**Background**

We sell parts for radio-controlled cars online. Our customers want a low-profile digital steering servo for 1/10 and 1/12 cars. Returns in this class are mostly stripped gears, burnt motors and sloppy steering. Every unit travels by post and must arrive working.

**Goals**

- Stall torque of 1.47 N·m (15 kg·cm) at 8.4 V, and 0.4 N·m held without a time limit.
- Unloaded speed of 353°/s at 8.4 V, which is 60° in 0.17 s.
- Driven travel of 90° each way from neutral. A forced horn must not wreck the position sensing.
- Free play at the horn below 1.5° with the motor held.
- Kerb strikes force the horn back against the powered motor with up to twice the stall torque. The drive must survive them.
- Mass of 44 g with lead and plug.

**Constraints**

- The body drops into a chassis opening of 41.3 × 20.7 mm, which is cut away at one end for the lead. Four mounting screws stand on a pattern of 49 × 10 mm, in rubber pads that need 4.5 mm holes.
- From the base to the tip of the output shaft: 37 mm at most.
- Horns have the standard 25-tooth spline, 5.92 mm across, and an M3 screw. On a typical horn the link pulls at 20 mm radius.
- Supply of 4.8 to 8.4 V from the receiver, about 20 W at most, through the usual three-way plug of 2.54 mm pitch with plus in the middle. Pulses of 500 to 2,500 µs set the angle.
- Outdoor use from −15 to 70 °C, with dust and splashes but no immersion.
- 20,000 a year. It is a mid-priced product: cost matters, but gear life comes first.
- The maker is a precision moulding and machining shop. Its moulds place a hole only to ±0.05 mm, and it can hob no gear finer than module 0.3.

**Design reasoning**

**What the horn asks of the inside**

At stall, a horn of 20 mm pulls with 1.47 / 0.02 = 74 N. A kerb strike doubles that. The chassis opening leaves me a body of 40.8 × 20.2 mm, with 0.25 mm of air on each side. A brushed motor 17 mm across and 11.5 long stands upright in that width. It turns at 11,900 rpm and stalls at 10.5 mN·m, so for 353°/s I need about 200:1. With 70 % efficiency, 10.5 mN·m × 201 × 0.7 gives 1.48 N·m. That just reaches the target, with nothing to spare.

**Folding 201:1 into three axes**

The output stands 9 mm from the end of the case. Its wheel can be 15.5 mm across, which leaves 0.2 mm to the end wall; at 16 mm it would touch. With module 0.5 that means 30 teeth against 16, a ratio of only 1.875. The other stages must make 107:1. Two stages would need about 10:1 each, and a 93-tooth wheel at module 0.3 is 28 mm across, wider than the servo. So there are three more stages, four in all: 9:56, 12:53, 10:39 and 16:30.

The axes lie in line: the output, a middle pin 11.5 mm away, and the motor 9.8 mm further on. The first and third gears share the middle pin. The second gear is the awkward one. Its wheel is 16.3 mm across in a room 18.2 mm wide, so its axis can move no more than 1 mm off the centreline, and there the motor's shaft is in the way. I therefore put it exactly over the motor. A tower rises from the gear deck round the motor pinion, open toward the first wheel, and carries a pin on top. The second gear covers this tower like a hat.

Tooth forces at stall grow from 7 to 30, 110 and 196 N, so the faces grow from 0.9 to 1.1, 2.4 and 3.1 mm. On the output wheel, 196 N / (3.1 × 0.5 × a form factor of about 0.28) is 450 MPa at the root. Wheels that overlap stand 0.5 mm apart, against an end play of 0.2.

**Gear materials**

Titanium would suit the mass target, but the only grade this shop stocks is soft grade 2. It would yield at 450 MPa and gall on sliding flanks. I use stainless steel 420 at 50 HRC for the loaded gears. The output, third and second gears are metal-injection moulded in one piece each, because a hob would run into the neighbouring wheel and a hardened wheel could crack on a pressed joint. The first pinion and the motor pinion are turned and hobbed. The first wheel turns fast and carries only 7 N, so it is hard-anodised aluminium 7075, pressed on its pinion.

**Holding the centres**

The two coarse meshes have 0.035 mm of backlash, so they run tight when their axes come 0.035 / (2 tan 20°) = 0.048 mm closer. Two moulded seats, each 0.05 out, could use up twice that. Machined metal plates would hold the centres but add mass. I mould the deck and the top cover in PA6-GF30 with stock in every seat, then mill all the seats of each part in one set-up, aiming at ±0.02. Two such seats use 0.04 of the 0.048 mm; whether the rest covers the gears' runout and the nylon's shrinkage in the cold must be worked out before release. Two 1.5 mm dowels set the cover to the deck.

The output runs in four ball bearings, two of 4 × 9 × 2.5 in the deck and two of 6 × 10 × 2.5 in the cover, with 15 mm between the middles of the pairs. The output mesh presses with 209 N and puts 107 N on the upper pair. The horn's 74 N acts about 6 mm above the middle of that pair and adds 103 N. Together that is 210 N, about the static rating of one such bearing, and a kerb strike doubles it, so one alone would not do. A stronger bearing of this bore is also taller, and the third wheel turns only 0.4 mm below, so the seat can only grow upward. The second bearing stands there, in a raised boss with a wall of 0.9 mm. I name the uppermost bearing as the weak spot.

The middle pin is hardened bearing steel, 1.975 mm thick. It spans 8 mm between its bushes, and the 209 N of the output mesh alone bends it with about 409 N·mm / 0.756 mm³ = 540 MPa. Knurled brass bushes spread the load of the pins into the nylon; only the tower pin's lower end is pressed straight into the deck.

**Heat, and the three storeys**

A nylon case would keep the motor's heat in, and an all-aluminium one would add mass. So only the middle storey is aluminium 6063-T6. It is sawn from an extrusion, milled from both ends and anodised. The motor stands in its bored seat with 0.1 mm of heat-conducting silicone round it. The two covers are moulded. Four 2 × 22 screws run from below through everything into the top cover, with their heads sunk in the corners of the base.

The joints are stepped but have no gaskets. An O-ring on the ground journal, squeezed by 16 %, seals the shaft, and a rubber strain relief in a notch of the case seals the lead.

**Sensing and wiring**

A 5 kΩ potentiometer hangs under the lower bearings. Its D shaft enters the output gear in one way only, and four short ribs take out the play. A lug on the output wheel meets two blocks in the cover at 110° each way, inside the potentiometer's ±120°.

The board lies flat at the bottom, pressed up against the case by a foam pad. The motor's tabs are soldered straight into it. Through a shunt the controller caps the motor's current at 2.4 A, and cuts it back after 3 s of stall. Three thin sensor wires have 16 mm of slack, so that their plug is mated while the board is still outside.

**Putting it together**

Bearings, bush, tower pin, motor and potentiometer go on the deck first. The deck drops into the case with adhesive on the motor. Board and strain relief follow from below, and the tabs are soldered. The first gear slides in under the tower, then its pin is pressed down through it. The dowels and the second, output and third gears follow with grease, then the top cover, the bottom cover and the screws. Both journals slide in their bearings, so the top cover comes off alone and the second, third and output gears can be changed. The first gear is held by its pressed pin, and the motor is bonded and soldered in; neither is a service part.

**Check against the brief**

- Stall torque: 1.48 N·m calculated against 1.47. To be tested, since it rests on the 70 %.
- Lasting 0.4 N·m: to be tested. I estimate the winding at 53 K over the air, so 123 °C on a 70 °C day, close to the cut-back at 130 °C.
- Speed: to be tested. 11,900 / 201 = 59 rpm, or 355°/s, against 353; friction in the gears and the seal may use up that margin. If torque or speed falls short, the motor must change, since the ratio only trades one for the other.
- Travel: met, 90° driven each way.
- Forced horn: not yet safe for the position sensing. The stops at 110° come before the potentiometer's own end, but a kerb strike against one presses about 5 mm² of nylon with 456 N, or 91 MPa. Moist PA6-GF30 breaks at about 110 MPa at 23 °C and well below that at 70 °C, so the stops need more area or a metal face before release, and are then to be tested.
- Free play: estimated at just under 1°. To be tested.
- Kerb strikes: missed narrowly, at the uppermost bearing. The output teeth see 900 MPa against a yield of about 1,200. The middle pin, with all its meshes, sees 2 × 600 = 1,200 MPa against about 1,700. Single bearings would carry about 418 N above and 260 N below, both beyond their static rating. So each has a second one of its own size, since a wider one would not pass the stops in the cover or would leave too little wall at the potentiometer's screws. The two do not share evenly. Mesh and horn push with 418 + 148 = 566 N, and tilt the shaft about the middle of the four bearings with 2,053 N·mm. If all four seats give alike, the uppermost takes 566 / 4 + 2,053 × 8.75 / 231 = 219 N, 5 % above its rating of about 209, and the next 197 N. The lower two see 140 N at most, within their rating. The uppermost may still turn rough, so the upper pair must give way to a plain bronze bush, or to stronger bearings with the stops redrawn round them. Strikes on built servos must then show that it lasts.
- Mass: missed. I estimate 53.5 g: 51 g for the pieces and 2.5 g for the three cores of the lead. The three moulded gears weigh about 12.1 g; a strong titanium alloy would save just over 5 g. But annealed Ti-6Al-4V yields at about 830 MPa, below the 900 of a kerb strike, and aged to more strength it would still gall on the flanks. The second bearings take 1.2 g, and the longer shaft, cover and deck about 1.1 g, but without them a kerb strike overloads both ends of the shaft. So I ask the buyer: may the servo weigh 53.5 g?
- Opening: met, 40.8 × 20.2 mm in 41.3 × 20.7, with the strain relief in the cut-away.
- Mounting pattern, spline, horn thread and plug: met, with 4.5 mm holes on 49 × 10 mm, 25 teeth on 5.92 mm, M3, and three ways at 2.54 mm with plus in the middle.
- Height: met, 36.1 mm of the 37 to the tip of the shaft, of which the second upper bearing takes 2.5 mm.
- Power: met at stall, 8.4 V × 2.4 A = 20 W. The short peaks when the motor reverses or is forced back would be higher, so the controller caps the motor's current at 2.4 A through its shunt. The supply then gives no more than the same 8.4 V × 2.4 A = 20 W. How fast the cap acts is to be tested.
- Pulse control over the whole supply range, dust, splashes, cold and posting: to be tested.
- Gear life: not shown. The 450 MPa at the root reverses as the car steers, so fatigue and flank wear must be calculated, then proved in a life test.
- Cost: not costed, nor is the time to mill 40,000 mouldings a year. Milling the seats of two mouldings is the price of closer centres.

design.py (build123d, millimetres) builds the pieces and their assembly, and ends with product, the parts list, where each made piece names the folder of its shop programs. Its other words: bodies: what moves as one, the first standing still; joins: how the copies of a body hold; joints: a tree, each at 0 in the pose drawn; couples: gears, screws, belts and cables; cables: drawn only; order: each copy with the way it comes from, and how far; show: about six seconds of the product at work; part_of: the larger machine; in_place: wound, tied or threaded where it sits; yearly: how many are made in a year; spec: the ratings, loads, sizes and flows of such a product; drives: what moves each axis; tolerances: datums, sizes and fits that matter, by piece. Part 1 of 2:

FILE: design.py
"""Low-profile digital steering servo, 15 kg cm, 4.8 to 8.4 V."""

from collections import namedtuple
from math import acos, copysign, cos, degrees, radians, sin, tan

from build123d import *


# Case. The cable end is at -x; these heights count from the underside.
LENGTH, WIDTH, HEIGHT, CORNER_R = 40.8, 20.2, 29, 1.8
CASE_Z, SEAM_Z = 2.1, 16.9  # the covers shut on the two rims of the middle case
CASE_H = SEAM_Z - CASE_Z
SCREW_X, SCREW_Y, SCREW_HOLE = 17.9, 7.6, 2.2  # four case screws
SCREW_PLACES = [(sx * SCREW_X, sy * SCREW_Y) for sx in (-1, 1) for sy in (-1, 1)]
DRAFT = 0.5
LEAD_IN = 0.3
INNER_R = 0.3  # inside corners of the mouldings
SLIP = 0.05  # a side, where one part centres in the next
CASE_SLIP = 0.1  # a side, between a moulding and the milled case

# Gear train, 201:1. Pinions are shifted out and wheels in, against undercut. Thinning comes off each tooth, as backlash.
# Teeth are coarser and wider as the force at stall grows: 7, 30, 110 and 196 N. Contact ratios are 1.3 to 1.4
# Root_h is the height of the root's arc, in modules. In the two most loaded wheels it is a full radius that runs smoothly into the flanks
Gear = namedtuple("Gear", "module teeth shift tip_d thinning root_h", defaults=[0.3])
MOTOR_PINION, FIRST_WHEEL = Gear(0.3, 9, 0.5, 3.54, 0.02), Gear(0.3, 56, -0.33, 17.2, 0.07)  # the wheel's coat takes up 0.025
FIRST_PINION, SECOND_WHEEL = Gear(0.3, 12, 0.5, 4.48, 0.025), Gear(0.3, 53, -0.33, 16.28, 0.035)
SECOND_PINION, THIRD_WHEEL = Gear(0.4, 10, 0.5, 5.14, 0.015), Gear(0.4, 39, -0.5, 16, 0.02, 0.6)
THIRD_PINION, OUTPUT_WHEEL = Gear(0.5, 16, 0.4, 9.4, 0.015), Gear(0.5, 30, -0.4, 15.5, 0.02, 0.67)
PRESSURE_ANGLE = 20
OUTPUT_X = -LENGTH / 2 + 9
MIDDLE_X = OUTPUT_X + OUTPUT_WHEEL.module * (OUTPUT_WHEEL.teeth + THIRD_PINION.teeth) / 2
MOTOR_X = MIDDLE_X + THIRD_WHEEL.module * (THIRD_WHEEL.teeth + SECOND_PINION.teeth) / 2  # the shifts of the first two pairs suit this distance
WHEEL_GAP = 0.3  # round a wheel's tips

# The first wheel has a toothed hole and is pressed on the shortened teeth of its pinion
STUB_D, STUB_PRESS, WHEEL_PILOT_D = 3.9, 0.02, 3.4
EDGE = 0.15  # chamfer of the small turned pieces

# Gearbox heights, from the upper seam. Wheels that overlap stand further apart than end play and rocking can bring them
STOREY_GAP, END_PLAY = 0.5, 0.2
DECK_FOOT, DECK_T = -2.3, 1.2  # the deck lies on the case's ledge, and the motor's face against it
DECK_FLOOR = DECK_FOOT + DECK_T
GEAR1_Z, WHEEL1_T = -0.5, 0.9
GEAR2_Z, WHEEL2_T, WHEEL2_POCKET_D, WHEEL2_WEB = GEAR1_Z + WHEEL1_T + STOREY_GAP, 1.1, 13.2, 0.7
GEAR3_Z, OUTPUT_WHEEL_T = GEAR2_Z + WHEEL2_T + STOREY_GAP, 3.1
PINION1_H, PINION3_H = GEAR3_Z - GEAR1_Z, OUTPUT_WHEEL_T + STOREY_GAP
WHEEL3_Z, WHEEL3_T, WHEEL3_POCKET_D, WHEEL3_WEB, HUB_D, HUB_H = GEAR3_Z + PINION3_H, 2.4, 12, 0.9, 4, 0.3
GEAR2_TOP, GEAR3_TOP = WHEEL3_Z + WHEEL3_T + 0.1, WHEEL3_Z + WHEEL3_WEB + HUB_H
TOWER_H = 4.3
HAT_D, HAT_BORE, HAT_ROOF = 8.4, 6.9, 1.2  # the second gear covers the tower like a hat
MOTOR_PINION_Z, MOTOR_PINION_H, PINION_BOND, PINION_PILOT_D = -0.9, 1.9, 0.02, 1.1
LUG_R, LUG_W, LUG_TOP, LUG_CHAMFER = 7.6, 1.5, 8.5, 1  # on the output wheel, for the stops
TRAVEL, STOP_ANGLE = 90, 110  # each way from neutral: driven, and to the stops

# Gear pins: pressed in below, a close slip fit in the cover's bushes. At stall the middle pin bends with 600 MPa at most
MIDDLE_BORE, TOWER_BORE = 2, 1.5  # of the gears
PIN_PLAY, PIN_SLIP, PIN_PRESS, PIN_CHAMFER = 0.025, 0.005, 0.01, 0.2
MIDDLE_PIN_D, TOWER_PIN_D = MIDDLE_BORE - PIN_PLAY, TOWER_BORE - PIN_PLAY
BUSH_FLOOR, PIN_TOP, TOWER_PIN_Z = 10.9, 10.7, 2.2
# Knurled bushes, each with a thrust collar toward its gear. They bear on the nylon with 20 MPa at most
Bush = namedtuple("Bush", "seat_d bore collar_d height")
DECK_BUSH = Bush(5, MIDDLE_PIN_D - PIN_PRESS, 3.4, GEAR1_Z - DECK_FOOT)
PIN_BUSH = Bush(5, MIDDLE_PIN_D + PIN_SLIP, 3.4, BUSH_FLOOR - GEAR3_TOP - END_PLAY)
TOWER_BUSH = Bush(3.5, TOWER_PIN_D + PIN_SLIP, 2.8, BUSH_FLOOR - GEAR2_TOP - END_PLAY)
KNURL, BUSH_COLLAR_H = 0.04, 0.2

# Two dowels set the top cover to the deck
DOWEL_D, DOWEL_L, DOWEL_Z, DOWEL_PLAY, DOWEL_BOSS_D = 1.5, 4, -1.5, 0.02, 2.6
DOWEL_PLACES = [(-6.3, side * 7.9) for side in (-1, 1)]
NYLON_PRESS = 0.015  # pin and dowels in the deck

# Open ball bearings 684 (ISO 618/4) and MR106, two of each, one on the other: a kerb strike would overload a single one.
# Each is pressed home in its moulding by the outer ring, and both journals slide (g5)
Bearing = namedtuple("Bearing", "bore outer width ball balls")
LOWER_BEARING = Bearing(4, 9, 2.5, 1.5, 7)
UPPER_BEARING = Bearing(6, 10, 2.5, 1.2, 10)
LOWER_BEARING_Z, UPPER_BEARING_Z, SHAFT_PLAY = DECK_FLOOR - 2 * LOWER_BEARING.width, 8.9, 0.15
LOWER_BEARING_PLACES = [LOWER_BEARING_Z, LOWER_BEARING_Z + LOWER_BEARING.width]
UPPER_BEARING_PLACES = [UPPER_BEARING_Z, UPPER_BEARING_Z + UPPER_BEARING.width]
BEARING_PRESS, JOURNAL_PLAY = 0.03, 0.006
LOWER_JOURNAL, UPPER_JOURNAL = LOWER_BEARING.bore - JOURNAL_PLAY, UPPER_BEARING.bore - JOURNAL_PLAY
SHOULDER_W, SHOULDER_RELIEF = 0.8, 0.15  # the cover's shoulder touches the outer ring only

# O-ring 6 x 0.8 on the ground journal, above the upper bearings, squeezed by 16 %
SEAL_CORD, GLAND_D, GLAND_H = 0.8, 7.34, 0.95
GLAND_Z = UPPER_BEARING_Z + 2 * UPPER_BEARING.width

# Output gear, with the standard 25T servo spline and M3 for the horn screw
SPLINE_TEETH, SPLINE_D, SPLINE_ROOT_D = 25, 5.92, 5.3
SPLINE_LAND, SPLINE_GAP = 0.2, 0.1
SPLINE_Z, SHAFT_TOP = 15, 19.2
SPLINE_END_D, SPLINE_CHAMFER = 4.8, 0.9
HORN_THREAD, HORN_PITCH, HORN_THREAD_DEPTH, HORN_HOLE_DEPTH, HORN_SINK_D = 3, 0.5, 7, 9, 3.6
NECK_D, COLLAR_D, POCKET_D, POCKET_DEPTH = 5, 6.6, 10.8, 2.1
KEY_D, KEY_FLAT, KEY_DEPTH, KEY_LEAD_IN = 2.6, 0.8, 4.2, 0.2  # the potentiometer's D shaft fits one way only, its flat away from the lug
# Only four short ribs touch that shaft: two bite into its flat and two into its back. They leave it no play, but free to lean
KEY_RIB_D, KEY_RIB_H, KEY_RIB_L, KEY_RIB_RAMP = 0.6, 0.12, 1.9, 0.5
KEY_RIB_PITCH, KEY_RIB_ANGLE = 1, 135  # on the flat, and on the back

# Top cover, heights from its rim
EAR_Z, EAR_T, EAR_SPAN, EAR_R, EAR_INSET = 2.8, 2.5, 54.4, 2, 0.05
EAR_HOLE_D, EAR_PITCH_X, EAR_PITCH_Y, EAR_SLOT = 4.5, 49, 10, 3  # standard servo pattern, for rubber pads
LEDGE_Z, CHEEK_Z, ROOF_Z = 9.3, 10.7, HEIGHT - SEAM_Z
CHEEK_X = (-18.4, -17.5, 0, 2.8)  # foot and top of its two ramps
ROOF_FOOT, ROOF_TOP = (-19.4, 19.4, 8.95), (-17.7, 15.3, 8.8)  # from x, to x, half width
ROOF_R, BLEND_R, COVE_R = 0.5, 0.25, 0.4
BOSS_D, BOSS_RIM_H, BOSS_H, BOSS_DOME_R, SHAFT_HOLE = 11.8, 2.9, 3.45, 12, 6.3
LABEL_X, LABEL_L, LABEL_W, LABEL_R, LABEL_DEPTH = 5, 18.2, 14.8, 1, 0.3
LABEL_T, LABEL_GAP = 0.2, 0.15
WALL = 1
ROOM_FOOT, ROOM_TOP = (-18.7, 18.9, 7.85), (-17.1, 15.2, 7.75)  # inside of the roof
CEILING_Z = ROOF_Z - LABEL_DEPTH - WALL
POST_R, PILOT_D, PILOT_DEPTH = 2, 1.75, LEDGE_Z - WALL  # corner posts, cored for thread-forming screws
RIB_T, RIB_Z, RIB_PITCH = 0.8, 9.1, 2.4
STOP_T, STOP_Z, WHEEL_ROOM_D = 2.4, WHEEL3_Z, THIRD_WHEEL.tip_d + 2 * WHEEL_GAP
SKIRT_T, SKIRT_H = 0.7, 0.8  # rebate for the deck's lip

# Middle case
CASE_WALL, RIM_T, RIM_CHAMFER, REBATE_R = 1.2, 0.8, 0.2, 1.6
REBATE_L, REBATE_W = LENGTH - 2 * RIM_T, WIDTH - 2 * RIM_T
LEDGE_H = 3  # ledge for the board and the bottom cover, from the underside
SEAT_D, SEAT_STOCK = 17.2, 0.25  # the motor seat; 0.1 of heat-conducting adhesive joins the can to it
CHANNEL_D, CHANNEL_SLOT, PROFILE_R = 2.4, 1.5, 0.4

# Gear deck
DECK_L, DECK_W = REBATE_L - 2 * CASE_SLIP, REBATE_W - 2 * CASE_SLIP
DECK_LIP_T, DECK_LIP_TOP, WHEEL_NOTCH = 0.8, 0.6, 5.8  # the lip stands behind the upper seam
LAND_Z, CRUSH_RIB, CRUSH = -0.15, (0.4, 1.4), 0.04  # the cover's posts flatten four ribs as it shuts on the case
GATE_POCKET_W, GATE_POCKET_DEPTH = 4, 0.6  # keeps the gate's stub off the case
TOWER_D, TOWER_STEP, TOWER_DRAFT = 6.4, 2.7, 3
PINION_ROOM_H, WINDOW_X, PILOT_PLAY = 1.7, -1.05, 0.02
POT_FACE = LOWER_BEARING_Z - 0.8
POT_POST_D, POT_PILOT_D, POT_PILOT_DEPTH = 3.6, 1.35, 3.8
MOTOR_SCREW_HOLE = 1.8

# Bottom cover
RELIEF, RELIEF_H, RELIEF_R, BASE_EDGE_R = 4.4, 1.3, 1.9, 0.3
FLOOR_T, LIP_T, LIP_GAP = 0.8, 0.8, 0.15  # the lip stays short of the ledge, so that the rim seats
BOARD_RIB_X, BOARD_RIB_L = (-13.5, -1, 12.5), 1.4

# Brushed motor and potentiometer
MOTOR_D, MOTOR_H, MOTOR_SHAFT_D, MOTOR_FLAT = 17, 11.5, 1.5, 0.55  # D-cut shaft
MOTOR_BOSS_D, MOTOR_BOSS_H, MOTOR_SCREW_PITCH = 4.4, 1, 10
MOTOR_THREAD, MOTOR_THREAD_DEPTH = 1.6, 2.4
ARMATURE_D, ARMATURE_H, ARMATURE_Z, AIR_GAP = 11.8, 4.6, -8, 0.25
CAN_WALL, CAN_EDGE, END_CAP_T, FRONT_PLATE_T, REAR_BOSS_H, FRONT_ROOM_D, MAGNET_OVERHANG = 0.7, 0.4, 0.8, 1, 0.7, 7, 0.4
POLES, POLE_SLOT, HUB_R, COIL_R, COIL_SIZE = 3, 1.2, 2.2, 3.1, (2.6, 3.6, 5.5)
COMMUTATOR_D, BRUSH_PITCH, BRUSH_SIZE = 3, 5.2, (1.2, 2.1, 1.3)
TAB_PITCH, TAB_W, TAB_T, TAB_H = 12, 1.2, 0.3, 1.6
POT_L, POT_W, POT_H, POT_EAR_T, POT_SCREW_PITCH = 10, 9.2, 3.2, 0.8, 12.6
POT_BOSS_D, POT_BOSS_H, POT_SHAFT_H = 7, 0.5, 4.4
POT_BORE, POT_SHAFT_D, POT_FLAT_DEPTH = 2.5, 2.45, 0.5
POT_KEY_R, POT_KEY_W = 4.1, 1.2  # a key on the boss clocks the body in the deck
POT_PIN_PITCH, POT_PIN_L, POT_PIN_W, POT_PIN_Z = 2.5, 1.4, 0.9, -2.6
TRACK_D, WIPER_D, WIPER_TOP, TRACK_Z = 7.8, 7.4, -1.3, -2.3

# Control board, and the foam pad that holds it against the case
BOARD_T, BOARD_L, BOARD_W, BOARD_R = 0.8, 29.6, 16.3, 0.6
BOARD_Z = LEDGE_H - BOARD_T
TONGUE_X, TONGUE_W, BOARD_HOLE_D = -16.6, 8.8, 5
LEAD_PAD_X, LEAD_PAD_PITCH, LEAD_HOLE = -14.6, 2, 1
TAB_HOLE = 1.5
PAD_X, PAD_L, PAD_W, PAD_T, PAD_R, PAD_Z = 9.5, 9, 8.5, 1.5, 1, 1.15

# JST SH socket on the board, and the potentiometer's plug
SENSOR_AT, SENSOR_PITCH, SENSOR_PRESS = (-3.2, 0.45), 1, 0.02
SENSOR_SOCKET, SENSOR_FLOOR, SENSOR_TAIL = (5, 2.9, 4.25), 1.3, (0.2, 0.7, 0.2)
SENSOR_PLUG, SENSOR_GRIP, SENSOR_KEY, SENSOR_WAY_DEPTH = (4, 2, 5), (5, 2.8, 1.8), 0.5, 1.5

# Strain relief, lead and plug
LEAD_Z, CORE_D, SENSOR_WIRE_D = 4.5, 1.3, 0.6
OUTLET_W, OUTLET_H = 6.4, 2 * (LEAD_Z - LEDGE_H)  # notch in the case
NECK_W, NECK_H, LEAD_GRIP = 6.6, 3.5, 0.1  # the notch squeezes the neck, and the passage the lead
FLANGE_W, FLANGE_H, FLANGE_T, INNER_FLANGE_T = 8.4, 4.2, 1.4, 1
NOSE_L, NOSE_ROOT, NOSE_TIP, NOSE_R = 3.8, (6.8, 3.4), (6.2, 2.8), 0.7
PLUG_L, PLUG_W, PLUG_T, PLUG_PITCH = 13.6, 7.9, 2.7, 2.54  # JR servo plug, for 0.64 square pins
PLUG_GRIP_L, PLUG_STEP, PLUG_KEY, PLUG_MOUTH, PLUG_POCKET, PLUG_FRONT = 4.6, 0.1, 0.3, 1.3, 1.7, 0.8
CONTACT_L, BARREL_L, SOCKET_X, CONTACT_NECK, SOCKET = 10.5, 2, 5, 1.2, 0.7
LANCE_WINDOW_X, LANCE_WINDOW = 8.6, (4, 1, 1.4)
LANCE_X, LANCE_L, LANCE_W, LANCE_RISE = 4.3, 3, 0.8, 0.35
PLUG_AT, PLUG_LEAN = (16, -28.6, 4.2), 16
TIE_AT, TIE_START, TIE_R, TIE_D, TIE_PITCH, TIE_TURNS = (8.3, -30.4, 4.1), 80, 3.3, 1.5, 1.6, 3.75

# Screws
CASE_SCREW = dict(d=2, length=22, head_d=3.2, head_h=0.9, point=0.4)
MOTOR_SCREW = dict(d=1.6, length=3, head_d=3.2, head_h=1.3, point=0.2)
POT_SCREW = dict(d=1.6, length=4, head_d=3, head_h=1.3, point=0.6)

UP = (Align.CENTER, Align.CENTER, Align.MIN)
DOWN = (Align.CENTER, Align.CENTER, Align.MAX)


def level(z):
    return Plane.XY.offset(z)


def polar(r, angle):
    return r * cos(radians(angle)), r * sin(radians(angle))


def edges_within(part, low, high):
    """The edges that lie wholly in a box."""
    return part.edges().filter_by(lambda e: all(a - 0.01 < v < b + 0.01 for t in (0, 0.3, 0.7, 1) for a, v, b in zip(low, e @ t, high)))


def edges_at(part, z):
    return edges_within(part, (-LENGTH, -LENGTH, z), (LENGTH, LENGTH, z))


def turned(outline):
    """The solid about Z whose half section runs through these (diameter, z)."""
    with BuildPart() as blank:
        with BuildSketch(Plane.XZ):
            Polygon(*[(d / 2, z) for d, z in outline], align=None)
        revolve(axis=Axis.Z)
    return blank.part


def oblong(x0, x1, half_width, z):
    """A level rectangle, symmetric about y = 0."""
    with BuildSketch(level(z)) as outline:
        with Locations(((x0 + x1) / 2, 0)):
            Rectangle(x1 - x0, 2 * half_width)
    return outline.sketch


def seat(d, mouth, floor, stock=0):
    """A round seat with a lead-in; stock is what the moulding has on its wall and floor for the finishing cut."""
    way = 1 if floor > mouth else -1
    d_left, floor_left = d - 2 * stock, floor - way * stock
    return turned([(0, mouth), (d + LEAD_IN, mouth), (d_left, mouth + way * (LEAD_IN + 2 * stock)), (d_left, floor_left), (0, floor_left)])


def d_section(d, flat):
    """A circle with one flat, toward +x."""
    with BuildSketch() as section:
        Circle(d / 2)
        with Locations((flat, 0)):
            Rectangle(d, d, align=(Align.MIN, Align.CENTER), mode=Mode.SUBTRACT)
    return section.sketch


# Gears


def half_tooth(gear, r, thinning):
    """Half the angle that an involute tooth takes up at radius r."""
    pressure = radians(PRESSURE_ANGLE)
    roll = acos(min(1, gear.module * gear.teeth / 2 * cos(pressure) / r))
    at_pitch = (radians(90) + 2 * gear.shift * tan(pressure) - thinning / gear.module) / gear.teeth
    return degrees(at_pitch + tan(pressure) - pressure - tan(roll) + roll)


def flank_radii(r0, r1):
    return [r0 + (r1 - r0) * share for share in (0, 0.15, 0.4, 0.7, 1)]


def tooth_gaps(gear):
    """All gaps of a spur gear, with round roots; a tooth stands on +x."""
    root = gear.module * (gear.teeth / 2 - 1.25 + gear.shift)
    half_pitch = 180 / gear.teeth
    flank = [polar(r, half_pitch - half_tooth(gear, r, gear.thinning)) for r in flank_radii(root + gear.root_h * gear.module, gear.tip_d / 2 + 0.02)]
    other = [(x, -y) for x, y in flank]
    with BuildSketch() as gap:
        with BuildLine():
            Spline(*flank)
            Polyline(flank[-1], (gear.tip_d / 2 + gear.module, 0), other[-1])
            Spline(*other)
            ThreePointArc(other[0], (root, 0), flank[0])
        make_face()
    with BuildSketch() as gaps:
        with PolarLocations(0, gear.teeth, half_pitch):
            add(gap.sketch)
    return gaps.sketch


def stub_slots():
    """For each slot of the first wheel's toothed hole: its two flanks, from the pilot hole outward."""
    radii, count = flank_radii(WHEEL_PILOT_D / 2, (STUB_D - STUB_PRESS) / 2), FIRST_PINION.teeth
    return [[[polar(r, k * 360 / count + side * half_tooth(FIRST_PINION, r, FIRST_PINION.thinning + STUB_PRESS)) for r in radii] for side in (-1, 1)] for k in range(count)]


def toothed_hole():
    slots = stub_slots()
    with BuildSketch() as hole:
        with BuildLine():
            for (rising, falling), (following, _) in zip(slots, slots[1:] + slots[:1]):
                Spline(*rising)
                RadiusArc(rising[-1], falling[-1], -(STUB_D - STUB_PRESS) / 2)
                Spline(*falling)
                RadiusArc(falling[0], following[0], -WHEEL_PILOT_D / 2)
        make_face()
    return hole.sketch


def chamfered(d, height):
    return [(d - 2 * EDGE, 0), (d, EDGE), (d, height - EDGE), (d - 2 * EDGE, height)]


def bore_outline(top, foot, d, finished_d):
    """A bore from the top down, with the lead-ins of the finished bore at both ends."""
    mouth = finished_d + 2 * EDGE
    lead_in = (mouth - d) / 2
    return [(mouth, top), (d, top - lead_in), (d, foot + lead_in), (mouth, foot)]


def teeth(gear, z, height):
    """What the gaps of a gear take away, from z upward."""
    return Pos(Z=z) * extrude(tooth_gaps(gear), amount=height, dir=(0, 0, 1), mode=Mode.PRIVATE)


def bush_outline(bush):
    """From the thrust face, at z = 0, to the end that goes in first."""
    return [(bush.collar_d, 0), (bush.collar_d, BUSH_COLLAR_H), (bush.seat_d + KNURL, BUSH_COLLAR_H), *chamfered(bush.seat_d + KNURL, bush.height)[2:]]


MOTOR_PINION_OUTLINE = chamfered(MOTOR_PINION.tip_d, MOTOR_PINION_H)
MOTOR_PINION_BORE, MOTOR_PINION_FLAT = MOTOR_SHAFT_D + PINION_BOND, MOTOR_FLAT + PINION_BOND / 2
PINION1_OUTLINE = [*chamfered(STUB_D, PINION1_H)[:2], (STUB_D, WHEEL1_T), (FIRST_PINION.tip_d, WHEEL1_T), *chamfered(FIRST_PINION.tip_d, PINION1_H)[2:]]


def make_motor_pinion():
    """Driven by the shaft's flat and held by retaining compound, so that its thin wall is not stretched."""
    with BuildPart() as piece:
        add(turned(MOTOR_PINION_OUTLINE + bore_outline(MOTOR_PINION_H, 0, PINION_PILOT_D, MOTOR_PINION_BORE)))
        extrude(d_section(MOTOR_PINION_BORE, MOTOR_PINION_FLAT), amount=MOTOR_PINION_H, mode=Mode.SUBTRACT)
        add(teeth(MOTOR_PINION, 0, MOTOR_PINION_H), mode=Mode.SUBTRACT)
    return piece.part


def make_first_pinion():
    with BuildPart() as piece:
        add(turned(PINION1_OUTLINE + bore_outline(PINION1_H, 0, MIDDLE_BORE, MIDDLE_BORE)))
        add(teeth(FIRST_PINION, 0, PINION1_H), mode=Mode.SUBTRACT)
    return piece.part


def make_first_wheel():
    with BuildPart() as piece:
        Cylinder(FIRST_WHEEL.tip_d / 2, WHEEL1_T, align=UP)
        extrude(toothed_hole(), amount=WHEEL1_T, dir=(0, 0, 1), mode=Mode.SUBTRACT)
        add(teeth(FIRST_WHEEL, 0, WHEEL1_T), mode=Mode.SUBTRACT)
    return piece.part


def second_gear(stock=0):
    """Wheel, hat and pinion in one; stock is what the bore has for reaming and the underside for grinding."""
    ceiling, top = TOWER_H - GEAR2_Z, GEAR2_TOP - GEAR2_Z
    crown, lean = ceiling + HAT_ROOF, 2 * ceiling * tan(radians(DRAFT))
    with BuildPart() as piece:
        add(turned([
            (HAT_BORE, -stock), (SECOND_WHEEL.tip_d, -stock), (SECOND_WHEEL.tip_d, WHEEL2_T), (WHEEL2_POCKET_D, WHEEL2_T), (WHEEL2_POCKET_D, WHEEL2_WEB),
            (HAT_D, WHEEL2_WEB), (HAT_D - lean, crown - LEAD_IN), (HAT_D - 2 * LEAD_IN, crown), (SECOND_PINION.tip_d, crown),
            *chamfered(SECOND_PINION.tip_d, top)[2:], *bore_outline(top, ceiling, TOWER_BORE - 2 * stock, TOWER_BORE), (HAT_BORE - lean, ceiling)]))
        fillet(edges_at(piece, WHEEL2_WEB) + edges_at(piece, ceiling).sort_by(SortBy.RADIUS)[-1:], INNER_R)
        add(teeth(SECOND_WHEEL, -stock, WHEEL2_T + stock), mode=Mode.SUBTRACT)
        add(teeth(SECOND_PINION, crown, top - crown), mode=Mode.SUBTRACT)
    return piece.part


def third_gear(stock=0):
    """Pinion below, pocketed wheel above; the cover's bush reaches down into the pocket. Stock as on the second gear."""
    web_z, wheel_top, top = PINION3_H + WHEEL3_WEB, PINION3_H + WHEEL3_T, GEAR3_TOP - GEAR3_Z
    tip_d = THIRD_PINION.tip_d
    with BuildPart() as piece:
        add(turned([
            (tip_d - 2 * (EDGE + stock), -stock), (tip_d, EDGE), (tip_d, PINION3_H), (THIRD_WHEEL.tip_d, PINION3_H), (THIRD_WHEEL.tip_d, wheel_top),
            (WHEEL3_POCKET_D, wheel_top), (WHEEL3_POCKET_D, web_z), (HUB_D + 2 * HUB_H, web_z), (HUB_D, top),
            *bore_outline(top, 0, MIDDLE_BORE - 2 * stock, MIDDLE_BORE)[:3], (MIDDLE_BORE + 2 * (EDGE + stock), -stock)]))
        fillet(edges_at(piece, web_z), INNER_R)
        add(teeth(THIRD_PINION, -stock, PINION3_H + stock), mode=Mode.SUBTRACT)
        add(teeth(THIRD_WHEEL, PINION3_H, WHEEL3_T), mode=Mode.SUBTRACT)
    return piece.part


def make_second_gear():
    return second_gear()


def make_third_gear():
    return third_gear()


def output_blank(stock=0):
    """The output gear without its threaded hole; stock is what the two journals have for grinding."""
    lower, upper = LOWER_JOURNAL + 2 * stock, UPPER_JOURNAL + 2 * stock
    foot, wheel_top, web_z, collar_top = LOWER_BEARING_Z, GEAR3_Z + OUTPUT_WHEEL_T, GEAR3_Z + POCKET_DEPTH, UPPER_BEARING_Z - SHAFT_PLAY
    tip_d = OUTPUT_WHEEL.tip_d
    with BuildPart() as piece:
        add(turned([
            (0, foot), (LOWER_BEARING.bore - 2 * LEAD_IN, foot), (lower, foot + LEAD_IN + stock), (lower, DECK_FLOOR), (NECK_D, DECK_FLOOR), (NECK_D, web_z),
            (POCKET_D - 2 * POCKET_DEPTH * tan(radians(DRAFT)), web_z), (POCKET_D, GEAR3_Z),
            (tip_d - 2 * EDGE, GEAR3_Z), (tip_d, GEAR3_Z + EDGE), (tip_d, wheel_top), (COLLAR_D, wheel_top), (COLLAR_D, collar_top),
            (upper, collar_top), (upper, SPLINE_Z - (upper - SPLINE_D) / 2), (SPLINE_D, SPLINE_Z),
            (SPLINE_D, SHAFT_TOP - SPLINE_CHAMFER), (SPLINE_END_D, SHAFT_TOP), (0, SHAFT_TOP)]))
        fillet(edges_at(piece, web_z), 2 * INNER_R)
        add(teeth(OUTPUT_WHEEL, GEAR3_Z, OUTPUT_WHEEL_T), mode=Mode.SUBTRACT)
        # lug for the stops; at neutral it points to the cable end
        with BuildSketch(Plane.XZ):
            Polygon((0, wheel_top), (0, LUG_TOP), (LUG_CHAMFER - LUG_R, LUG_TOP), (-LUG_R, LUG_TOP - LUG_CHAMFER), (-LUG_R, wheel_top), align=None)
        extrude(amount=LUG_W / 2, both=True)
        # spline
        x, y = polar(SPLINE_D / 2, 180 / SPLINE_TEETH - degrees(SPLINE_LAND / SPLINE_D))
        groove = [(SPLINE_ROOT_D / 2, SPLINE_GAP / 2), (x, y), (x + LEAD_IN, y)]
        with BuildSketch(level(SPLINE_Z)):
            with PolarLocations(0, SPLINE_TEETH):
                Polygon(*[(u, -v) for u, v in groove], *groove[::-1], align=None)
        extrude(amount=SHAFT_TOP - SPLINE_Z, mode=Mode.SUBTRACT)
        # recess for the potentiometer, with its ribs
        with BuildSketch(level(foot)):
            add(d_section(KEY_D, KEY_FLAT))
        extrude(amount=KEY_DEPTH, taper=DRAFT / 2, mode=Mode.SUBTRACT)
        chamfer(piece.faces().sort_by(Axis.Z)[0].inner_wires()[0].edges(), KEY_LEAD_IN)
        rib = turned([(0, 0), (KEY_RIB_D, 0), (KEY_RIB_D, -KEY_RIB_L), (KEY_RIB_D / 2, -KEY_RIB_L - KEY_RIB_RAMP), (0, -KEY_RIB_L - KEY_RIB_RAMP)])
        sunk = KEY_RIB_D / 2 - KEY_RIB_H
        with Locations((0, 0, foot + KEY_DEPTH)):
            for side in (-1, 1):
                with Locations((KEY_FLAT + sunk, side * KEY_RIB_PITCH / 2), polar(KEY_D / 2 + sunk, side * KEY_RIB_ANGLE)):
                    add(rib)
    return piece.part


def make_output_gear():
    with BuildPart() as piece:
        add(output_blank())
        core_d, floor = HORN_THREAD - HORN_PITCH, SHAFT_TOP - HORN_HOLE_DEPTH
        add(turned([
            (0, SHAFT_TOP), (HORN_SINK_D, SHAFT_TOP), (HORN_THREAD, SHAFT_TOP - (HORN_SINK_D - HORN_THREAD) / 2),
            (HORN_THREAD, SHAFT_TOP - HORN_THREAD_DEPTH), (core_d, SHAFT_TOP - HORN_THREAD_DEPTH), (core_d, floor),
            (0, floor - core_d / 2 / tan(radians(59)))]), mode=Mode.SUBTRACT)
    return piece.part


def turned_bush(bush):
    return turned(bush_outline(bush) + bore_outline(bush.height, 0, bush.bore, bush.bore))


def make_deck_bush():
    return turned_bush(DECK_BUSH)


def make_pin_bush():
    return turned_bush(PIN_BUSH)


def make_tower_bush():
    return turned_bush(TOWER_BUSH)


def pin(d, height, end):
    with BuildPart() as piece:
        Cylinder(d / 2, height, align=UP)
        chamfer(piece.edges().filter_by(GeomType.CIRCLE), end)
    return piece.part


def make_middle_pin():
    return pin(MIDDLE_PIN_D, PIN_TOP - DECK_FOOT, PIN_CHAMFER)


def make_tower_pin():
    return pin(TOWER_PIN_D, PIN_TOP - TOWER_PIN_Z, PIN_CHAMFER)


def make_dowel():
    return pin(DOWEL_D, DOWEL_L, EDGE)


def make_shaft_seal():
    with BuildPart() as piece:
        Torus((UPPER_BEARING.bore + SEAL_CORD) / 2, SEAL_CORD / 2)
    return piece.part


# Case


def corner_posts(radius):
    """Blocks in the four corners, rounded about the screws."""
    with BuildSketch() as posts:
        with GridLocations(LENGTH, WIDTH, 2, 2):
            RectangleRounded(LENGTH - 2 * (SCREW_X - radius), WIDTH - 2 * (SCREW_Y - radius), radius)
    return posts.sketch


def ears():
    """The plate that carries the four slotted holes, with a cove at the foot of each end wall."""
    top = EAR_Z + EAR_T
    with BuildPart() as plate:
        with BuildSketch(level(EAR_Z)) as outline:
            RectangleRounded(EAR_SPAN, WIDTH - 2 * EAR_INSET, EAR_R)
            with GridLocations(EAR_PITCH_X, EAR_PITCH_Y, 2, 2):
                Circle(EAR_HOLE_D / 2, mode=Mode.SUBTRACT)
            with GridLocations(EAR_SPAN, EAR_PITCH_Y, 2, 2):
                Rectangle(EAR_SPAN - EAR_PITCH_X, EAR_SLOT, mode=Mode.SUBTRACT)
            fillet(outline.vertices().filter_by(lambda v: abs(v.X) > EAR_PITCH_X / 2 and abs(v.Y) < (EAR_PITCH_Y + EAR_HOLE_D) / 2), COVE_R)
        extrude(amount=EAR_T)
        fillet(edges_at(plate, top), BLEND_R)
    with BuildPart() as cove:
        with BuildSketch(level(top)):
            Rectangle(EAR_SPAN, 2 * WIDTH)
        extrude(amount=-BLEND_R)
        with BuildSketch(level(top)):
            RectangleRounded(LENGTH - 2 * EAR_INSET, WIDTH - 2 * EAR_INSET, CORNER_R - EAR_INSET)
        extrude(amount=2 * ROOF_R)
        fillet(edges_within(cove, (-LENGTH / 2, -WIDTH / 2, top), (LENGTH / 2, WIDTH / 2, top)), ROOF_R)
        with Locations((0, 0, top)):
            Box(LENGTH + 4 * ROOF_R, WIDTH - 2 * (EAR_INSET + BLEND_R + SLIP), EAR_T, mode=Mode.INTERSECT)
    return plate.part + cove.part


def cover_skin():
    """The top cover's outside, solid."""
    with BuildPart() as roof:
        loft([oblong(*ROOF_FOOT, LEDGE_Z), oblong(*ROOF_TOP, ROOF_Z)], ruled=True)
        fillet(roof.edges() - edges_at(roof, LEDGE_Z), ROOF_R)
    with BuildPart() as skin:
        with BuildSketch(level(EAR_Z)):
            RectangleRounded(LENGTH, WIDTH, CORNER_R)
        extrude(amount=ROOF_Z - EAR_Z, taper=DRAFT)
        # ledge, with its raised cheek beside the output
        with BuildSketch(Plane.XZ) as side:
            ramps = list(zip(CHEEK_X, (LEDGE_Z, CHEEK_Z, CHEEK_Z, LEDGE_Z)))
            Polygon((-LENGTH, 0), (LENGTH, 0), (LENGTH, LEDGE_Z), *ramps[::-1], (-LENGTH, LEDGE_Z), align=None)
            fillet(side.vertices().filter_by(lambda v: abs(v.X) < LENGTH / 2), ROOF_R)
        extrude(amount=WIDTH, both=True, mode=Mode.INTERSECT)
        ledge = edges_within(skin, (-LENGTH, -WIDTH, LEDGE_Z), (LENGTH, WIDTH, CHEEK_Z))
        fillet(ledge.filter_by(lambda e: abs(e.center().Y) > ROOF_FOOT[2] or abs(e.center().X) > ROOF_FOOT[1]), BLEND_R)
        add(roof.part)
        fillet(edges_within(skin, (ROOF_FOOT[0], -ROOF_FOOT[2], LEDGE_Z), (ROOF_FOOT[1], ROOF_FOOT[2], CHEEK_Z)), COVE_R)
        add(ears())
        # skirt
        with BuildSketch():
            RectangleRounded(LENGTH, WIDTH, CORNER_R)
        extrude(amount=EAR_Z)
        # domed boss below the spline, round the second upper bearing and the O-ring
        with BuildSketch(Plane.XZ.shift_origin((OUTPUT_X, 0, ROOF_Z))):
            with BuildLine():
                crown, rim = (SHAFT_HOLE / 2 + BLEND_R, BOSS_H), (BOSS_D / 2, BOSS_RIM_H)
                Polyline(rim, (BOSS_D / 2, 0), (0, 0), (0, BOSS_H), crown)
                RadiusArc(crown, rim, BOSS_DOME_R)
            make_face()
        revolve(axis=Axis((OUTPUT_X, 0, 0), (0, 0, 1)))
        # recess for the label
        with BuildSketch(level(ROOF_Z)):
            with Locations((LABEL_X, 0)):
                RectangleRounded(LABEL_L, LABEL_W, LABEL_R)
        extrude(amount=-LABEL_DEPTH, mode=Mode.SUBTRACT)
    return skin.part


# The seats that are finished in one set-up, as (x, y, diameter, mouth, floor). The mould alone holds their centres to 0.05, and the
# gears ask for 0.02
BOSS_Z = UPPER_BEARING_Z + SLIP
MIDDLE_BOSS_Z, TOWER_BOSS_Z = [BUSH_FLOOR - bush.height + BUSH_COLLAR_H for bush in (PIN_BUSH, TOWER_BUSH)]
COVER_SEATS = {
    "bearing": (OUTPUT_X, 0, UPPER_BEARING.outer - BEARING_PRESS, BOSS_Z, GLAND_Z),
    "O-ring": (OUTPUT_X, 0, GLAND_D, GLAND_Z, GLAND_Z + GLAND_H),
    "middle bush": (MIDDLE_X, 0, PIN_BUSH.seat_d, MIDDLE_BOSS_Z, BUSH_FLOOR),
    "tower bush": (MOTOR_X, 0, TOWER_BUSH.seat_d, TOWER_BOSS_Z, BUSH_FLOOR),
    **{f"dowel {k}": (x, y, DOWEL_D + DOWEL_PLAY, SKIRT_H, DOWEL_Z + DOWEL_L + 2 * LEAD_IN) for k, (x, y) in enumerate(DOWEL_PLACES, 1)}}
DECK_BOSS_TOP = GEAR1_Z - BUSH_COLLAR_H
DECK_SEATS = {
    "bearing": (OUTPUT_X, 0, LOWER_BEARING.outer - BEARING_PRESS, DECK_FLOOR, LOWER_BEARING_Z),
    "middle bush": (MIDDLE_X, 0, DECK_BUSH.seat_d, DECK_BOSS_TOP, DECK_FOOT - LEAD_IN),
    "tower pin": (MOTOR_X, 0, TOWER_PIN_D - NYLON_PRESS, TOWER_H, TOWER_PIN_Z),
    **{f"dowel {k}": (x, y, DOWEL_D - NYLON_PRESS, DECK_LIP_TOP, DOWEL_Z) for k, (x, y) in enumerate(DOWEL_PLACES, 1)}}


def cover_room():
    """The gearbox inside the top cover."""
    half_l, half_w = LENGTH / 2 - WALL, WIDTH / 2 - WALL
    with BuildPart() as room:
        extrude(oblong(-half_l, half_l, half_w, 0), amount=LEDGE_Z - WALL, taper=DRAFT)
        loft([oblong(*ROOM_FOOT, LEDGE_Z - WALL), oblong(*ROOM_TOP, CEILING_Z)], ruled=True)
        shelf = room.faces().filter_by(Plane.XY).sort_by(Axis.Z)[1]
        fillet(edges_at(room, CEILING_Z) + shelf.outer_wire().edges(), INNER_R)
        # bosses for the dowels, along the side walls
        with BuildSketch(level(SKIRT_H)):
            for x, y in DOWEL_PLACES:
                with Locations((x, y + copysign(WALL, y))):
                    SlotCenterToCenter(2 * WALL, DOWEL_BOSS_D, rotation=90)
        extrude(amount=ROOF_Z, taper=-DRAFT, mode=Mode.SUBTRACT)
        # two stops that the lug meets, backed by these bosses and the side walls
        with BuildSketch(level(STOP_Z)):
            for side in (1, -1):
                with Locations(Pos(OUTPUT_X, 0) * Rot(Z=side * (180 - STOP_ANGLE)) * Pos(UPPER_BEARING.outer / 2 + LEAD_IN, -side * (LUG_W + STOP_T + SLIP) / 2)):
                    Rectangle(WIDTH / 3, STOP_T, align=(Align.MIN, Align.CENTER))
        extrude(amount=ROOF_Z - STOP_Z, mode=Mode.SUBTRACT)
        # room for the third wheel and the deck's lip; corner posts
        with Locations((MIDDLE_X, 0)):
            Cylinder(WHEEL_ROOM_D / 2, RIB_Z, align=UP)
        Box(LENGTH - 2 * SKIRT_T, WIDTH - 2 * SKIRT_T, SKIRT_H, align=UP)
        extrude(corner_posts(POST_R), amount=ROOF_Z, taper=-DRAFT, mode=Mode.SUBTRACT)
        # bosses for the bearing and the two bushes, and the ribs that tie them to the walls
        with BuildSketch(level(BOSS_Z)):
            with Locations((OUTPUT_X, 0)):
                Circle(UPPER_BEARING.outer / 2 + WALL)
                Rectangle(LENGTH / 2, UPPER_BEARING.outer - 2 * WALL, align=(Align.MAX, Align.CENTER))
        extrude(amount=ROOF_Z - BOSS_Z, mode=Mode.SUBTRACT)
        for x, bush, z in ((MIDDLE_X, PIN_BUSH, MIDDLE_BOSS_Z), (MOTOR_X, TOWER_BUSH, TOWER_BOSS_Z)):
            with Locations((x, 0, z)):
                Cylinder(bush.seat_d / 2 + WALL, ROOF_Z - z, align=UP, mode=Mode.SUBTRACT)
        with BuildSketch(level(RIB_Z)):
            Rectangle(2 * MOTOR_X, RIB_T)
            with Locations(*[(MIDDLE_X + k * RIB_PITCH, 0) for k in (-1, 0, 1)], (MOTOR_X, 0)):
                Rectangle(RIB_T, WIDTH)
        extrude(amount=ROOF_Z - RIB_Z, mode=Mode.SUBTRACT)
    return room.part


def top_cover(stock=0):
    with BuildPart() as piece:
        add(cover_skin())
        add(cover_room(), mode=Mode.SUBTRACT)
        for x, y, *sizes in COVER_SEATS.values():
            with Locations((x, y)):
                add(seat(*sizes, stock), mode=Mode.SUBTRACT)
        with Locations((OUTPUT_X, 0, BOSS_Z)):
            Cylinder(UPPER_BEARING.outer / 2 - SHOULDER_W, GLAND_Z + SHOULDER_RELIEF - BOSS_Z, align=UP, mode=Mode.SUBTRACT)
            Cylinder(SHAFT_HOLE / 2, ROOF_Z + BOSS_H - BOSS_Z, align=UP, mode=Mode.SUBTRACT)
        lean = 2 * PILOT_DEPTH * tan(radians(DRAFT))
        with Locations(*SCREW_PLACES):
            add(turned([(0, 0), (SCREW_HOLE, 0), (PILOT_D, LEAD_IN), (PILOT_D - lean, PILOT_DEPTH), (0, PILOT_DEPTH)]), mode=Mode.SUBTRACT)
        # the dowels' bosses are cored as deep as the posts
        with Locations(*DOWEL_PLACES):
            add(turned([(0, 0), (DOWEL_D - LEAD_IN, 0), (DOWEL_D - LEAD_IN - lean, PILOT_DEPTH), (0, PILOT_DEPTH)]), mode=Mode.SUBTRACT)
    return piece.part


def make_top_cover():
    return top_cover()


def make_label():
    with BuildPart() as piece:
        with BuildSketch():
            RectangleRounded(LABEL_L - 2 * LABEL_GAP, LABEL_W - 2 * LABEL_GAP, LABEL_R - LABEL_GAP)
        extrude(amount=LABEL_T)
    return piece.part


def corners(sketch):
    """The vertices at which two edges meet at an angle."""
    def tangents(vertex):
        return [edge % end for edge in sketch.edges() for end in (0, 1) if (edge @ end - vertex.center()).length < 0.001]
    return sketch.vertices().filter_by(lambda v: tangents(v)[0].cross(tangents(v)[-1]).length > 0.01)


def case_profile():
    """The extruded section: a room for the electronics, a round seat for the motor, and four open screw channels."""
    with BuildSketch() as voids:
        add(oblong(CASE_WALL - LENGTH / 2, MOTOR_X, WIDTH / 2 - CASE_WALL, 0))
        add(corner_posts(CHANNEL_D / 2 + CASE_WALL), mode=Mode.SUBTRACT)
        with Locations((MOTOR_X, 0)):
            Circle(SEAT_D / 2 + CASE_WALL, mode=Mode.SUBTRACT)
            Circle(SEAT_D / 2 - SEAT_STOCK)
        for x, y in SCREW_PLACES:
            with Locations((x, y)):
                Circle(CHANNEL_D / 2)
                Rectangle(2 * CHANNEL_D, CHANNEL_SLOT, rotation=Vector(1, 0).get_signed_angle(Vector(-x / SCREW_X, y / SCREW_Y)), align=(Align.MIN, Align.CENTER))
        fillet(corners(voids), PROFILE_R)
    with BuildSketch() as profile:
        RectangleRounded(LENGTH, WIDTH, CORNER_R)
        add(voids.sketch, mode=Mode.SUBTRACT)
    return profile.sketch


def make_middle_case():
    with BuildPart() as piece:
        extrude(case_profile(), amount=CASE_H)
        with Locations((MOTOR_X, 0, CASE_H)):
            Hole(SEAT_D / 2, CASE_H)
        # rebates for the bottom cover and the deck
        for z, depth in ((0, LEDGE_H - CASE_Z), (CASE_H, DECK_FOOT)):
            with BuildSketch(level(z)):
                RectangleRounded(REBATE_L, REBATE_W, REBATE_R)
            extrude(amount=depth, mode=Mode.SUBTRACT)
        rims = piece.faces().filter_by(Plane.XY).filter_by(lambda f: f.bounding_box().size.X > REBATE_L + RIM_T)
        chamfer([edge for rim in rims for edge in rim.inner_wires()[0].edges()], RIM_CHAMFER)
        # notch for the strain relief
        with Locations((-LENGTH / 2, 0)):
            Box(4 * CASE_WALL, OUTLET_W, LEAD_Z + OUTLET_H / 2 - CASE_Z, align=UP, mode=Mode.SUBTRACT)
    return piece.part


TOWER_LEAN = 2 * tan(radians(TOWER_DRAFT))
MOTOR_PILOT_D = MOTOR_BOSS_D + PILOT_PLAY
PIN_BOSS_D = MOTOR_PILOT_D - TOWER_LEAN * (PINION_ROOM_H - DECK_FLOOR)
POT_PLACES = [(OUTPUT_X, side * POT_SCREW_PITCH / 2) for side in (-1, 1)]
MOTOR_PLACES = [(MOTOR_X, side * MOTOR_SCREW_PITCH / 2) for side in (-1, 1)]


def pinion_room():
    """The closed pilot bore for the motor's boss, and above it the room for the pinion."""
    return turned([(0, DECK_FOOT), (MOTOR_PILOT_D, DECK_FOOT), (MOTOR_PILOT_D, DECK_FLOOR), (PIN_BOSS_D, PINION_ROOM_H), (0, PINION_ROOM_H)])


def tower(stock):
    """A leg round the motor pinion, open toward the first wheel, that carries the boss of the tower pin."""
    with BuildPart() as part:
        add(turned([(0, DECK_FLOOR), (TOWER_D, DECK_FLOOR), (TOWER_D - TOWER_LEAN * (TOWER_STEP - DECK_FLOOR), TOWER_STEP), (0, TOWER_STEP)]))
        split(bisect_by=Plane((WINDOW_X, 0, DECK_FLOOR), z_dir=(1, 0, -TOWER_LEAN / 2)))
        top = TOWER_H + stock
        add(turned([(0, PINION_ROOM_H), (PIN_BOSS_D, PINION_ROOM_H), (PIN_BOSS_D - TOWER_LEAN * (top - PINION_ROOM_H), top), (0, top)]))
    return part.part


def pot_boss(play=0):
    """The potentiometer's boss with its key."""
    with BuildSketch() as section:
        Circle(POT_BOSS_D / 2 + play)
        Rectangle(POT_KEY_R + play, POT_KEY_W + 2 * play, align=(Align.MAX, Align.CENTER))
    return section.sketch

def gear_deck(stock=0):
    lands = corner_posts(POST_R + LEAD_IN)
    with BuildPart() as piece:
        with BuildSketch(level(DECK_FOOT)):
            Rectangle(DECK_L, DECK_W)
        extrude(amount=DECK_LIP_TOP - DECK_FOOT)
        chamfer(edges_at(piece, DECK_LIP_TOP), RIM_CHAMFER)
        with BuildSketch(level(DECK_FOOT)):
            with Locations((DECK_L / 2, 0)):
                Rectangle(2 * GATE_POCKET_DEPTH, GATE_POCKET_W)
            # the screws pass through open corners: a wall round holes would be too thin to fill
            add(corner_posts(SCREW_HOLE / 2))
        extrude(amount=DECK_LIP_TOP - DECK_FOOT, mode=Mode.SUBTRACT)
        # tray for the gears, inside the lip
        with BuildSketch(level(DECK_FLOOR)):
            Rectangle(DECK_L - 2 * DECK_LIP_T, DECK_W - 2 * DECK_LIP_T)
            add(lands, mode=Mode.SUBTRACT)
            with Locations(*DOWEL_PLACES):
                Circle(DOWEL_BOSS_D / 2, mode=Mode.SUBTRACT)
            with Locations((DECK_L / 2, 0)):
                Rectangle(2 * (GATE_POCKET_DEPTH + DECK_LIP_T), GATE_POCKET_W + 2 * DECK_LIP_T, mode=Mode.SUBTRACT)
            with Locations((MIDDLE_X, 0)):
                Rectangle(WHEEL_NOTCH, WIDTH)
        extrude(amount=DECK_LIP_TOP - DECK_FLOOR, mode=Mode.SUBTRACT)
        # lands under the cover's posts, with their crush ribs
        with BuildSketch(level(LAND_Z)):
            add(lands)
        extrude(amount=DECK_LIP_TOP - LAND_Z, mode=Mode.SUBTRACT)
        with Locations((0, 0, LAND_Z)), GridLocations(2 * SCREW_X - POST_R - SCREW_HOLE / 2, 2 * SCREW_Y + CRUSH_RIB[1], 2, 2):
            Box(*CRUSH_RIB, CRUSH - LAND_Z, align=UP)
        # underside: the bearings' boss, which carries the potentiometer
        with BuildSketch(level(DECK_FOOT)):
            with Locations((OUTPUT_X, 0)):
                Circle(LOWER_BEARING.outer / 2 + WALL)
                SlotCenterToCenter(POT_SCREW_PITCH, POT_POST_D, rotation=90)
        extrude(amount=POT_FACE - DECK_FOOT)
        underside = piece.faces().filter_by(Plane.XY).filter_by(lambda f: abs(f.center().Z - DECK_FOOT) < SLIP).sort_by(SortBy.AREA)[-1]
        fillet(underside.inner_wires()[0].edges(), INNER_R)
        # top: tower for the second gear, collar of the bush
        with Locations((MOTOR_X, 0)):
            add(tower(stock))
            add(pinion_room(), mode=Mode.SUBTRACT)
        with Locations((MIDDLE_X, 0, DECK_FLOOR)):
            Cylinder(DECK_BUSH.seat_d / 2 + WALL, DECK_BOSS_TOP - DECK_FLOOR, align=UP)
        # seats and holes
        for x, y, *sizes in DECK_SEATS.values():
            with Locations((x, y)):
                add(seat(*sizes, stock), mode=Mode.SUBTRACT)
        with Locations((MOTOR_X, 0, TOWER_H)):
            Cylinder((TOWER_PIN_D - NYLON_PRESS + LEAD_IN) / 2, LEAD_IN, align=UP, mode=Mode.SUBTRACT)
        with BuildSketch(level(POT_FACE)):
            with Locations((OUTPUT_X, 0)):
                add(pot_boss(SLIP))
        extrude(amount=LOWER_BEARING_Z + LEAD_IN - POT_FACE, mode=Mode.SUBTRACT)
        with Locations(*[(x, y, DECK_FLOOR) for x, y in MOTOR_PLACES]):
            Hole(MOTOR_SCREW_HOLE / 2, DECK_T)
        with Locations(*[(x, y, POT_FACE) for x, y in POT_PLACES]):
            add(turned([(0, 0), (POT_PILOT_D + LEAD_IN, 0), (POT_PILOT_D, LEAD_IN), (POT_PILOT_D - 2 * POT_PILOT_DEPTH * tan(radians(DRAFT)), POT_PILOT_DEPTH), (0, POT_PILOT_DEPTH)]), mode=Mode.SUBTRACT)
    return piece.part


def make_gear_deck():
    return gear_deck()


def make_bottom_cover():
    lip_l, lip_w = REBATE_L - 2 * CASE_SLIP, REBATE_W - 2 * CASE_SLIP
    with BuildSketch() as reliefs:
        with GridLocations(LENGTH, WIDTH, 2, 2):
            RectangleRounded(2 * RELIEF, 2 * RELIEF, RELIEF_R)
    with BuildPart() as piece:
        with BuildSketch() as sole:
            Rectangle(LENGTH, WIDTH)
            add(reliefs.sketch, mode=Mode.SUBTRACT)
        extrude(amount=RELIEF_H)
        with BuildSketch(level(RELIEF_H)):
            RectangleRounded(LENGTH, WIDTH, CORNER_R)
        extrude(amount=CASE_Z - RELIEF_H)
        fillet(edges_at(piece, 0), BASE_EDGE_R)
        # lip, and the tongue that closes the notch under the strain relief
        with BuildSketch(level(CASE_Z)):
            RectangleRounded(lip_l, lip_w, REBATE_R - CASE_SLIP)
        extrude(amount=LEDGE_H - LIP_GAP - CASE_Z)
        chamfer(edges_at(piece, LEDGE_H - LIP_GAP), RIM_CHAMFER)
        with Locations((-LENGTH / 2, 0, CASE_Z)):
            Box(RIM_T + LIP_T / 2, OUTLET_W - 2 * CASE_SLIP, LEDGE_H - CASE_Z, align=(Align.MIN, Align.CENTER, Align.MIN))
        # room for the board
        with BuildSketch(level(FLOOR_T)) as room:
            Rectangle(lip_l - 2 * LIP_T, lip_w - 2 * LIP_T)
            with GridLocations(LENGTH, WIDTH, 2, 2):
                RectangleRounded(2 * (RELIEF + FLOOR_T), 2 * (RELIEF + FLOOR_T), RELIEF_R + FLOOR_T, mode=Mode.SUBTRACT)
            fillet(room.vertices().filter_by(lambda v: abs(v.X) > lip_l / 2 - LIP_T - SLIP or abs(v.Y) > lip_w / 2 - LIP_T - SLIP), COVE_R)
        extrude(amount=LEDGE_H - FLOOR_T, mode=Mode.SUBTRACT)
        fillet(edges_at(piece, FLOOR_T), INNER_R)
        # ledges under the board's edges, and the seat of its pad
        with Locations(*[(x, side * (lip_w / 2 - LIP_T), FLOOR_T) for x in BOARD_RIB_X for side in (-1, 1)]):
            Box(RIB_T, BOARD_RIB_L, BOARD_Z - LIP_GAP - FLOOR_T, align=UP)
        with BuildSketch(level(FLOOR_T)):
            with Locations((PAD_X, 0)):
                RectangleRounded(PAD_L, PAD_W, PAD_R)
        extrude(amount=PAD_Z - FLOOR_T)
        with Locations(*[(x, y, LEDGE_H) for x, y in SCREW_PLACES]):
            Hole(SCREW_HOLE / 2, LEDGE_H)
    return piece.part


def make_insulating_pad():
    with BuildPart() as piece:
        with BuildSketch():
            RectangleRounded(PAD_L, PAD_W, PAD_R)
        extrude(amount=PAD_T)
    return piece.part


def lead_slot(length):
    """The passage for the three cores, along x from the inner end of the strain relief outward."""
    with BuildPart() as slot:
        with BuildSketch(Plane.YZ.offset(CASE_WALL + INNER_FLANGE_T)):
            SlotCenterToCenter(2 * CORE_D, CORE_D - LEAD_GRIP)
        extrude(amount=-length)
    return slot.part


def make_strain_relief():
    with BuildPart() as piece:
        with BuildSketch(Plane.YZ):
            RectangleRounded(FLANGE_W, FLANGE_H, ROOF_R)
        extrude(amount=-FLANGE_T)
        for x, size in ((-FLANGE_T, NOSE_ROOT), (-FLANGE_T - NOSE_L, NOSE_TIP)):
            with BuildSketch(Plane.YZ.offset(x)):
                RectangleRounded(*size, NOSE_R)
        loft()
        with BuildSketch(Plane.YZ):
            Rectangle(NECK_W, NECK_H)
        extrude(amount=CASE_WALL)
        with BuildSketch(Plane.YZ.offset(CASE_WALL)):
            with Locations((0, -OUTLET_H / 2)):
                RectangleRounded(FLANGE_W, (FLANGE_H + OUTLET_H) / 2, ROOF_R, align=(Align.CENTER, Align.MIN))
        extrude(amount=INNER_FLANGE_T)
        add(lead_slot(2 * (NOSE_L + FLANGE_T)), mode=Mode.SUBTRACT)
    return piece.part


# Electrics

LEAD_PADS = [(LEAD_PAD_X, k * LEAD_PAD_PITCH) for k in (-1, 0, 1)]  # minus, plus, signal
MOTOR_PADS = [(MOTOR_X, k * TAB_PITCH / 2) for k in (1, -1)]


def board_outline():
    with BuildSketch() as outline:
        Rectangle(BOARD_L, BOARD_W)
        with Locations((TONGUE_X, 0)):
            Rectangle(BOARD_L / 2, TONGUE_W, align=(Align.MIN, Align.CENTER))
        fillet(outline.vertices().filter_by(lambda v: v.X > TONGUE_X and abs(v.Y) < BOARD_W / 2 - 0.1), BOARD_R + 0.4)
        fillet(outline.vertices().filter_by(lambda v: abs(v.X - TONGUE_X) < 0.01 or abs(v.Y) > BOARD_W / 2 - 0.1), BOARD_R)
    return outline.sketch


def make_control_board():
    with BuildPart() as piece:
        with BuildSketch():
            add(board_outline())
            for places, d in (([(MOTOR_X, 0)], BOARD_HOLE_D), (LEAD_PADS, LEAD_HOLE), (MOTOR_PADS, TAB_HOLE)):
                with Locations(*places):
                    Circle(d / 2, mode=Mode.SUBTRACT)
        extrude(amount=BOARD_T)
    return piece.part


def make_motor_stator():
    """Can with magnet, bushes, brushes and tabs. z = 0 is its front face."""
    bore, can_bore, magnet_d = MOTOR_SHAFT_D + 0.04, MOTOR_D - 2 * CAN_WALL, ARMATURE_D + 2 * AIR_GAP
    back, cap_z = -MOTOR_H, END_CAP_T - MOTOR_H
    magnet_foot, magnet_top = ARMATURE_Z - MAGNET_OVERHANG, -MOTOR_THREAD_DEPTH - MAGNET_OVERHANG
    with BuildPart() as piece:
        add(turned([
            (bore, MOTOR_BOSS_H), (MOTOR_BOSS_D - 2 * LEAD_IN, MOTOR_BOSS_H), (MOTOR_BOSS_D, MOTOR_BOSS_H - LEAD_IN), (MOTOR_BOSS_D, 0),
            (MOTOR_D - 2 * CAN_EDGE, 0), (MOTOR_D, -CAN_EDGE), (MOTOR_D, back + CAN_EDGE), (MOTOR_D - 2 * CAN_EDGE, back),
            (MOTOR_BOSS_D, back), (MOTOR_BOSS_D, back - REAR_BOSS_H), (0, back - REAR_BOSS_H), (0, back - LEAD_IN), (bore, back - LEAD_IN),
            (bore, cap_z), (can_bore, cap_z), (can_bore, magnet_foot), (magnet_d, magnet_foot), (magnet_d, magnet_top),
            (FRONT_ROOM_D, magnet_top), (FRONT_ROOM_D, -FRONT_PLATE_T), (bore, -FRONT_PLATE_T)]))
        with Locations((0, 0, cap_z)), GridLocations(1, BRUSH_PITCH, 1, 2):
            Box(*BRUSH_SIZE, align=UP)
        with Locations((0, 0, back)), GridLocations(1, TAB_PITCH, 1, 2):
            Box(TAB_W, TAB_T, TAB_H, align=DOWN)
        with GridLocations(1, MOTOR_SCREW_PITCH, 1, 2):
            Cylinder(MOTOR_THREAD / 2, MOTOR_THREAD_DEPTH, align=DOWN, mode=Mode.SUBTRACT)
    return piece.part


def make_motor_rotor():
    """Shaft with its flat, three wound poles and commutator."""
    foot, top = SLIP - LEAD_IN - MOTOR_H, MOTOR_PINION_Z + MOTOR_PINION_H - DECK_FOOT
    hub_foot, hub_top = END_CAP_T + 2 * SLIP - MOTOR_H, -FRONT_PLATE_T - SLIP
    with BuildPart() as piece:
        with BuildSketch(level(ARMATURE_Z)):
            Circle(ARMATURE_D / 2)
            with PolarLocations(HUB_R, POLES, 180 / POLES):
                Rectangle(ARMATURE_D / 2, POLE_SLOT, align=(Align.MIN, Align.CENTER), mode=Mode.SUBTRACT)
        extrude(amount=ARMATURE_H)
        with Locations((0, 0, ARMATURE_Z + ARMATURE_H / 2)), PolarLocations(COIL_R, POLES):
            Box(*COIL_SIZE)
        add(turned([
            (0, foot), (MOTOR_SHAFT_D, foot), (MOTOR_SHAFT_D, hub_foot), (COMMUTATOR_D, hub_foot), (COMMUTATOR_D, hub_top),
            (MOTOR_SHAFT_D, hub_top), (MOTOR_SHAFT_D, top - EDGE), (MOTOR_SHAFT_D - 2 * EDGE, top), (0, top)]))
        with Locations((MOTOR_FLAT, 0, top)):
            Box(MOTOR_SHAFT_D, MOTOR_SHAFT_D, MOTOR_PINION_H, align=(Align.MIN, Align.CENTER, Align.MAX), mode=Mode.SUBTRACT)
    return piece.part
